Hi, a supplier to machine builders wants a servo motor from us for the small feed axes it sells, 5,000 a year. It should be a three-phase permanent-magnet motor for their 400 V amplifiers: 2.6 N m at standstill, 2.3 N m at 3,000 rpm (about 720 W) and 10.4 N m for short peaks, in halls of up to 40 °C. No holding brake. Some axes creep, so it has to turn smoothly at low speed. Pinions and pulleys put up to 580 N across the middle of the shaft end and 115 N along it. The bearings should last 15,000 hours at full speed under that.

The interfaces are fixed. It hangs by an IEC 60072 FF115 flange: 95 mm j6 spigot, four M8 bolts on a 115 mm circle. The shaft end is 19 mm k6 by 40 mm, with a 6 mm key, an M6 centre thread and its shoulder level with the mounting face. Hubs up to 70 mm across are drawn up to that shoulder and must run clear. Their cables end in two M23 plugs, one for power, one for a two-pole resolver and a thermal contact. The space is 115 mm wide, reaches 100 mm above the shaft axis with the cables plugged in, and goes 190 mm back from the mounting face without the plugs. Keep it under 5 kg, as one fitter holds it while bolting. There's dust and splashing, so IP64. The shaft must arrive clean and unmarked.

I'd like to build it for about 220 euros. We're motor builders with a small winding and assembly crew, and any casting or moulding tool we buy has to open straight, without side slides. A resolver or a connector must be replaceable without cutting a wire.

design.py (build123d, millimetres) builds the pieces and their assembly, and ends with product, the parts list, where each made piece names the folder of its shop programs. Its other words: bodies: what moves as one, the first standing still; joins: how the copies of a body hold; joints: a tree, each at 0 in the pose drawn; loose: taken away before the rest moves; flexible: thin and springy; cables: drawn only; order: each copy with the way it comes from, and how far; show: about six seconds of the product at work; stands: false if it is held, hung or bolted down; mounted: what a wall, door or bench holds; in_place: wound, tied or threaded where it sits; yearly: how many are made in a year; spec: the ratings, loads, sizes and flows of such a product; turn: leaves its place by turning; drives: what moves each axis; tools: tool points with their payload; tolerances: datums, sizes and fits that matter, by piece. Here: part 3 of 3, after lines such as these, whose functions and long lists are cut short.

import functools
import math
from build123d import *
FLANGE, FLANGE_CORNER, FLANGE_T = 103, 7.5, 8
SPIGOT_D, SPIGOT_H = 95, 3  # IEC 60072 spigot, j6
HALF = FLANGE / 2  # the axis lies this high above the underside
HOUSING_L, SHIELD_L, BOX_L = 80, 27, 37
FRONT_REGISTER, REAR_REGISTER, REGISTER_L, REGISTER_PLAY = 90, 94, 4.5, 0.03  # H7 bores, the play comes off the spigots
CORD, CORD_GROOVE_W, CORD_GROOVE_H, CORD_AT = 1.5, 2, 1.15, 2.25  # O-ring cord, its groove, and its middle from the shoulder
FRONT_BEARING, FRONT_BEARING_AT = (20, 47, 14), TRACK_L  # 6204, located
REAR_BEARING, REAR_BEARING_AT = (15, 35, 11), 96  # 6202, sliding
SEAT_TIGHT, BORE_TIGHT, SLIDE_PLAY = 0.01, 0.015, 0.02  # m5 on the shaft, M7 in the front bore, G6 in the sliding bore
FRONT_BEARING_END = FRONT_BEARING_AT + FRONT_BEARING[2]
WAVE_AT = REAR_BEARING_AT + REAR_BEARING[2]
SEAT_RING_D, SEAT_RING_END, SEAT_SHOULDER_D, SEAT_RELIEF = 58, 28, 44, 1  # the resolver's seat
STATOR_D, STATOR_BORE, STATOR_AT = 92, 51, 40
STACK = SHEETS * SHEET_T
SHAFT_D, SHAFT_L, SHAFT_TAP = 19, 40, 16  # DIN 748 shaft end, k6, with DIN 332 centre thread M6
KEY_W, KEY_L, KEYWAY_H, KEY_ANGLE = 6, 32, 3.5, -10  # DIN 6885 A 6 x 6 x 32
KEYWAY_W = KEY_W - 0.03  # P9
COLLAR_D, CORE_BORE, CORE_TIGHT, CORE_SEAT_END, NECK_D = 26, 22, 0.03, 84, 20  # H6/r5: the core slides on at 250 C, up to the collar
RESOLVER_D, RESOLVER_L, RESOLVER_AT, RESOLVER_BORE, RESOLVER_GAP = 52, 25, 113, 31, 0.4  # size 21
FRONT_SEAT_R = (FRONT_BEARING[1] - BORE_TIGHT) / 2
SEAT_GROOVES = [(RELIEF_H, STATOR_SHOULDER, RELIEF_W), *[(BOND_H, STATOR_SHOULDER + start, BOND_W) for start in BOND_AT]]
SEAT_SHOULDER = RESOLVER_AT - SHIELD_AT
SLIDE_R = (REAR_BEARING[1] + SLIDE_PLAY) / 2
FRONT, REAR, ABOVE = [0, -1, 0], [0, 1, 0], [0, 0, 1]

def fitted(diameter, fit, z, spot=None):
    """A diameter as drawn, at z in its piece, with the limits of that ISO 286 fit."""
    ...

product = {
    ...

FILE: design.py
    "show": [{"move": {"cap": 60}, "seconds": 1}, {"move": {"shaft": 90}, "seconds": 0.6}, {"move": {"shaft": 180}, "seconds": 0.6},
             {"move": {"shaft": -180}, "seconds": 1.2}, {"move": {"shaft": 1440}, "seconds": 2.6}],
    "tolerances": {
        "Shaft": {"datums": [[(FRONT_BEARING[0] + COLLAR_D) / 4, 0, FRONT_BEARING_END], [(CORE_BORE + CORE_TIGHT) / 2, 0, STATOR_AT + STACK / 2]],
                  "features": [fitted(SHAFT_D + SEAT_TIGHT, "k6", -SHAFT_L / 2),
                               fitted(KEYWAY_W, "P9", (KEY_L - SHAFT_L) / 2, (0, (SHAFT_D - KEYWAY_H) / 2)),
                               fitted(FRONT_BEARING[0] + SEAT_TIGHT, "m5", FRONT_BEARING_END / 2),
                               fitted(CORE_BORE + CORE_TIGHT, "r5", STATOR_AT + STACK / 2),
                               fitted(REAR_BEARING[0] + SEAT_TIGHT, "m5", (REAR_BEARING_AT + WAVE_AT) / 2)]},
        "Rotor core": {"features": [fitted(CORE_BORE, "H6", STACK / 2)]},
        "Housing": {"features": [fitted(FRONT_REGISTER, "H7", CORD_AT), fitted(REAR_REGISTER, "H7", HOUSING_L - CORD_AT),
                                 *[fitted(STATOR_D, "M7", start + width + 1) for _, start, width in SEAT_GROOVES]]},  # the land behind each groove
        "Front shield": {"features": [fitted(SPIGOT_D, "j6", -SPIGOT_H / 2), fitted(2 * FRONT_SEAT_R, "M7", (FRONT_BEARING_AT + FRONT_BEARING_END) / 2)]},
        "Rear shield": {"features": [fitted(2 * SLIDE_R, "G6", SHIELD_L / 2), fitted(RESOLVER_D, "H7", (SEAT_SHOULDER + SEAT_RING_END) / 2)]},
    },
    "stands": False,
    "mounted": ["Front shield-1"],
    "spec": {"grams": 4480, "size": [FLANGE, None, None], "volts": 400, "watts": 720, "ip": 64,
             "mates": [["Front shield-1", "PCD 115"], ["Shaft-1", "M6"]],
             "loads": [{"on": "Shaft-1", "newtons": 580, "way": [0, 0, -1], "at": [0, -SHAFT_L / 2, HALF]},
                       {"on": "Shaft-1", "newtons": 115, "way": REAR, "at": [0, -SHAFT_L, HALF]},
                       {"joint": "shaft", "newton_metres": 10.4}]},
}
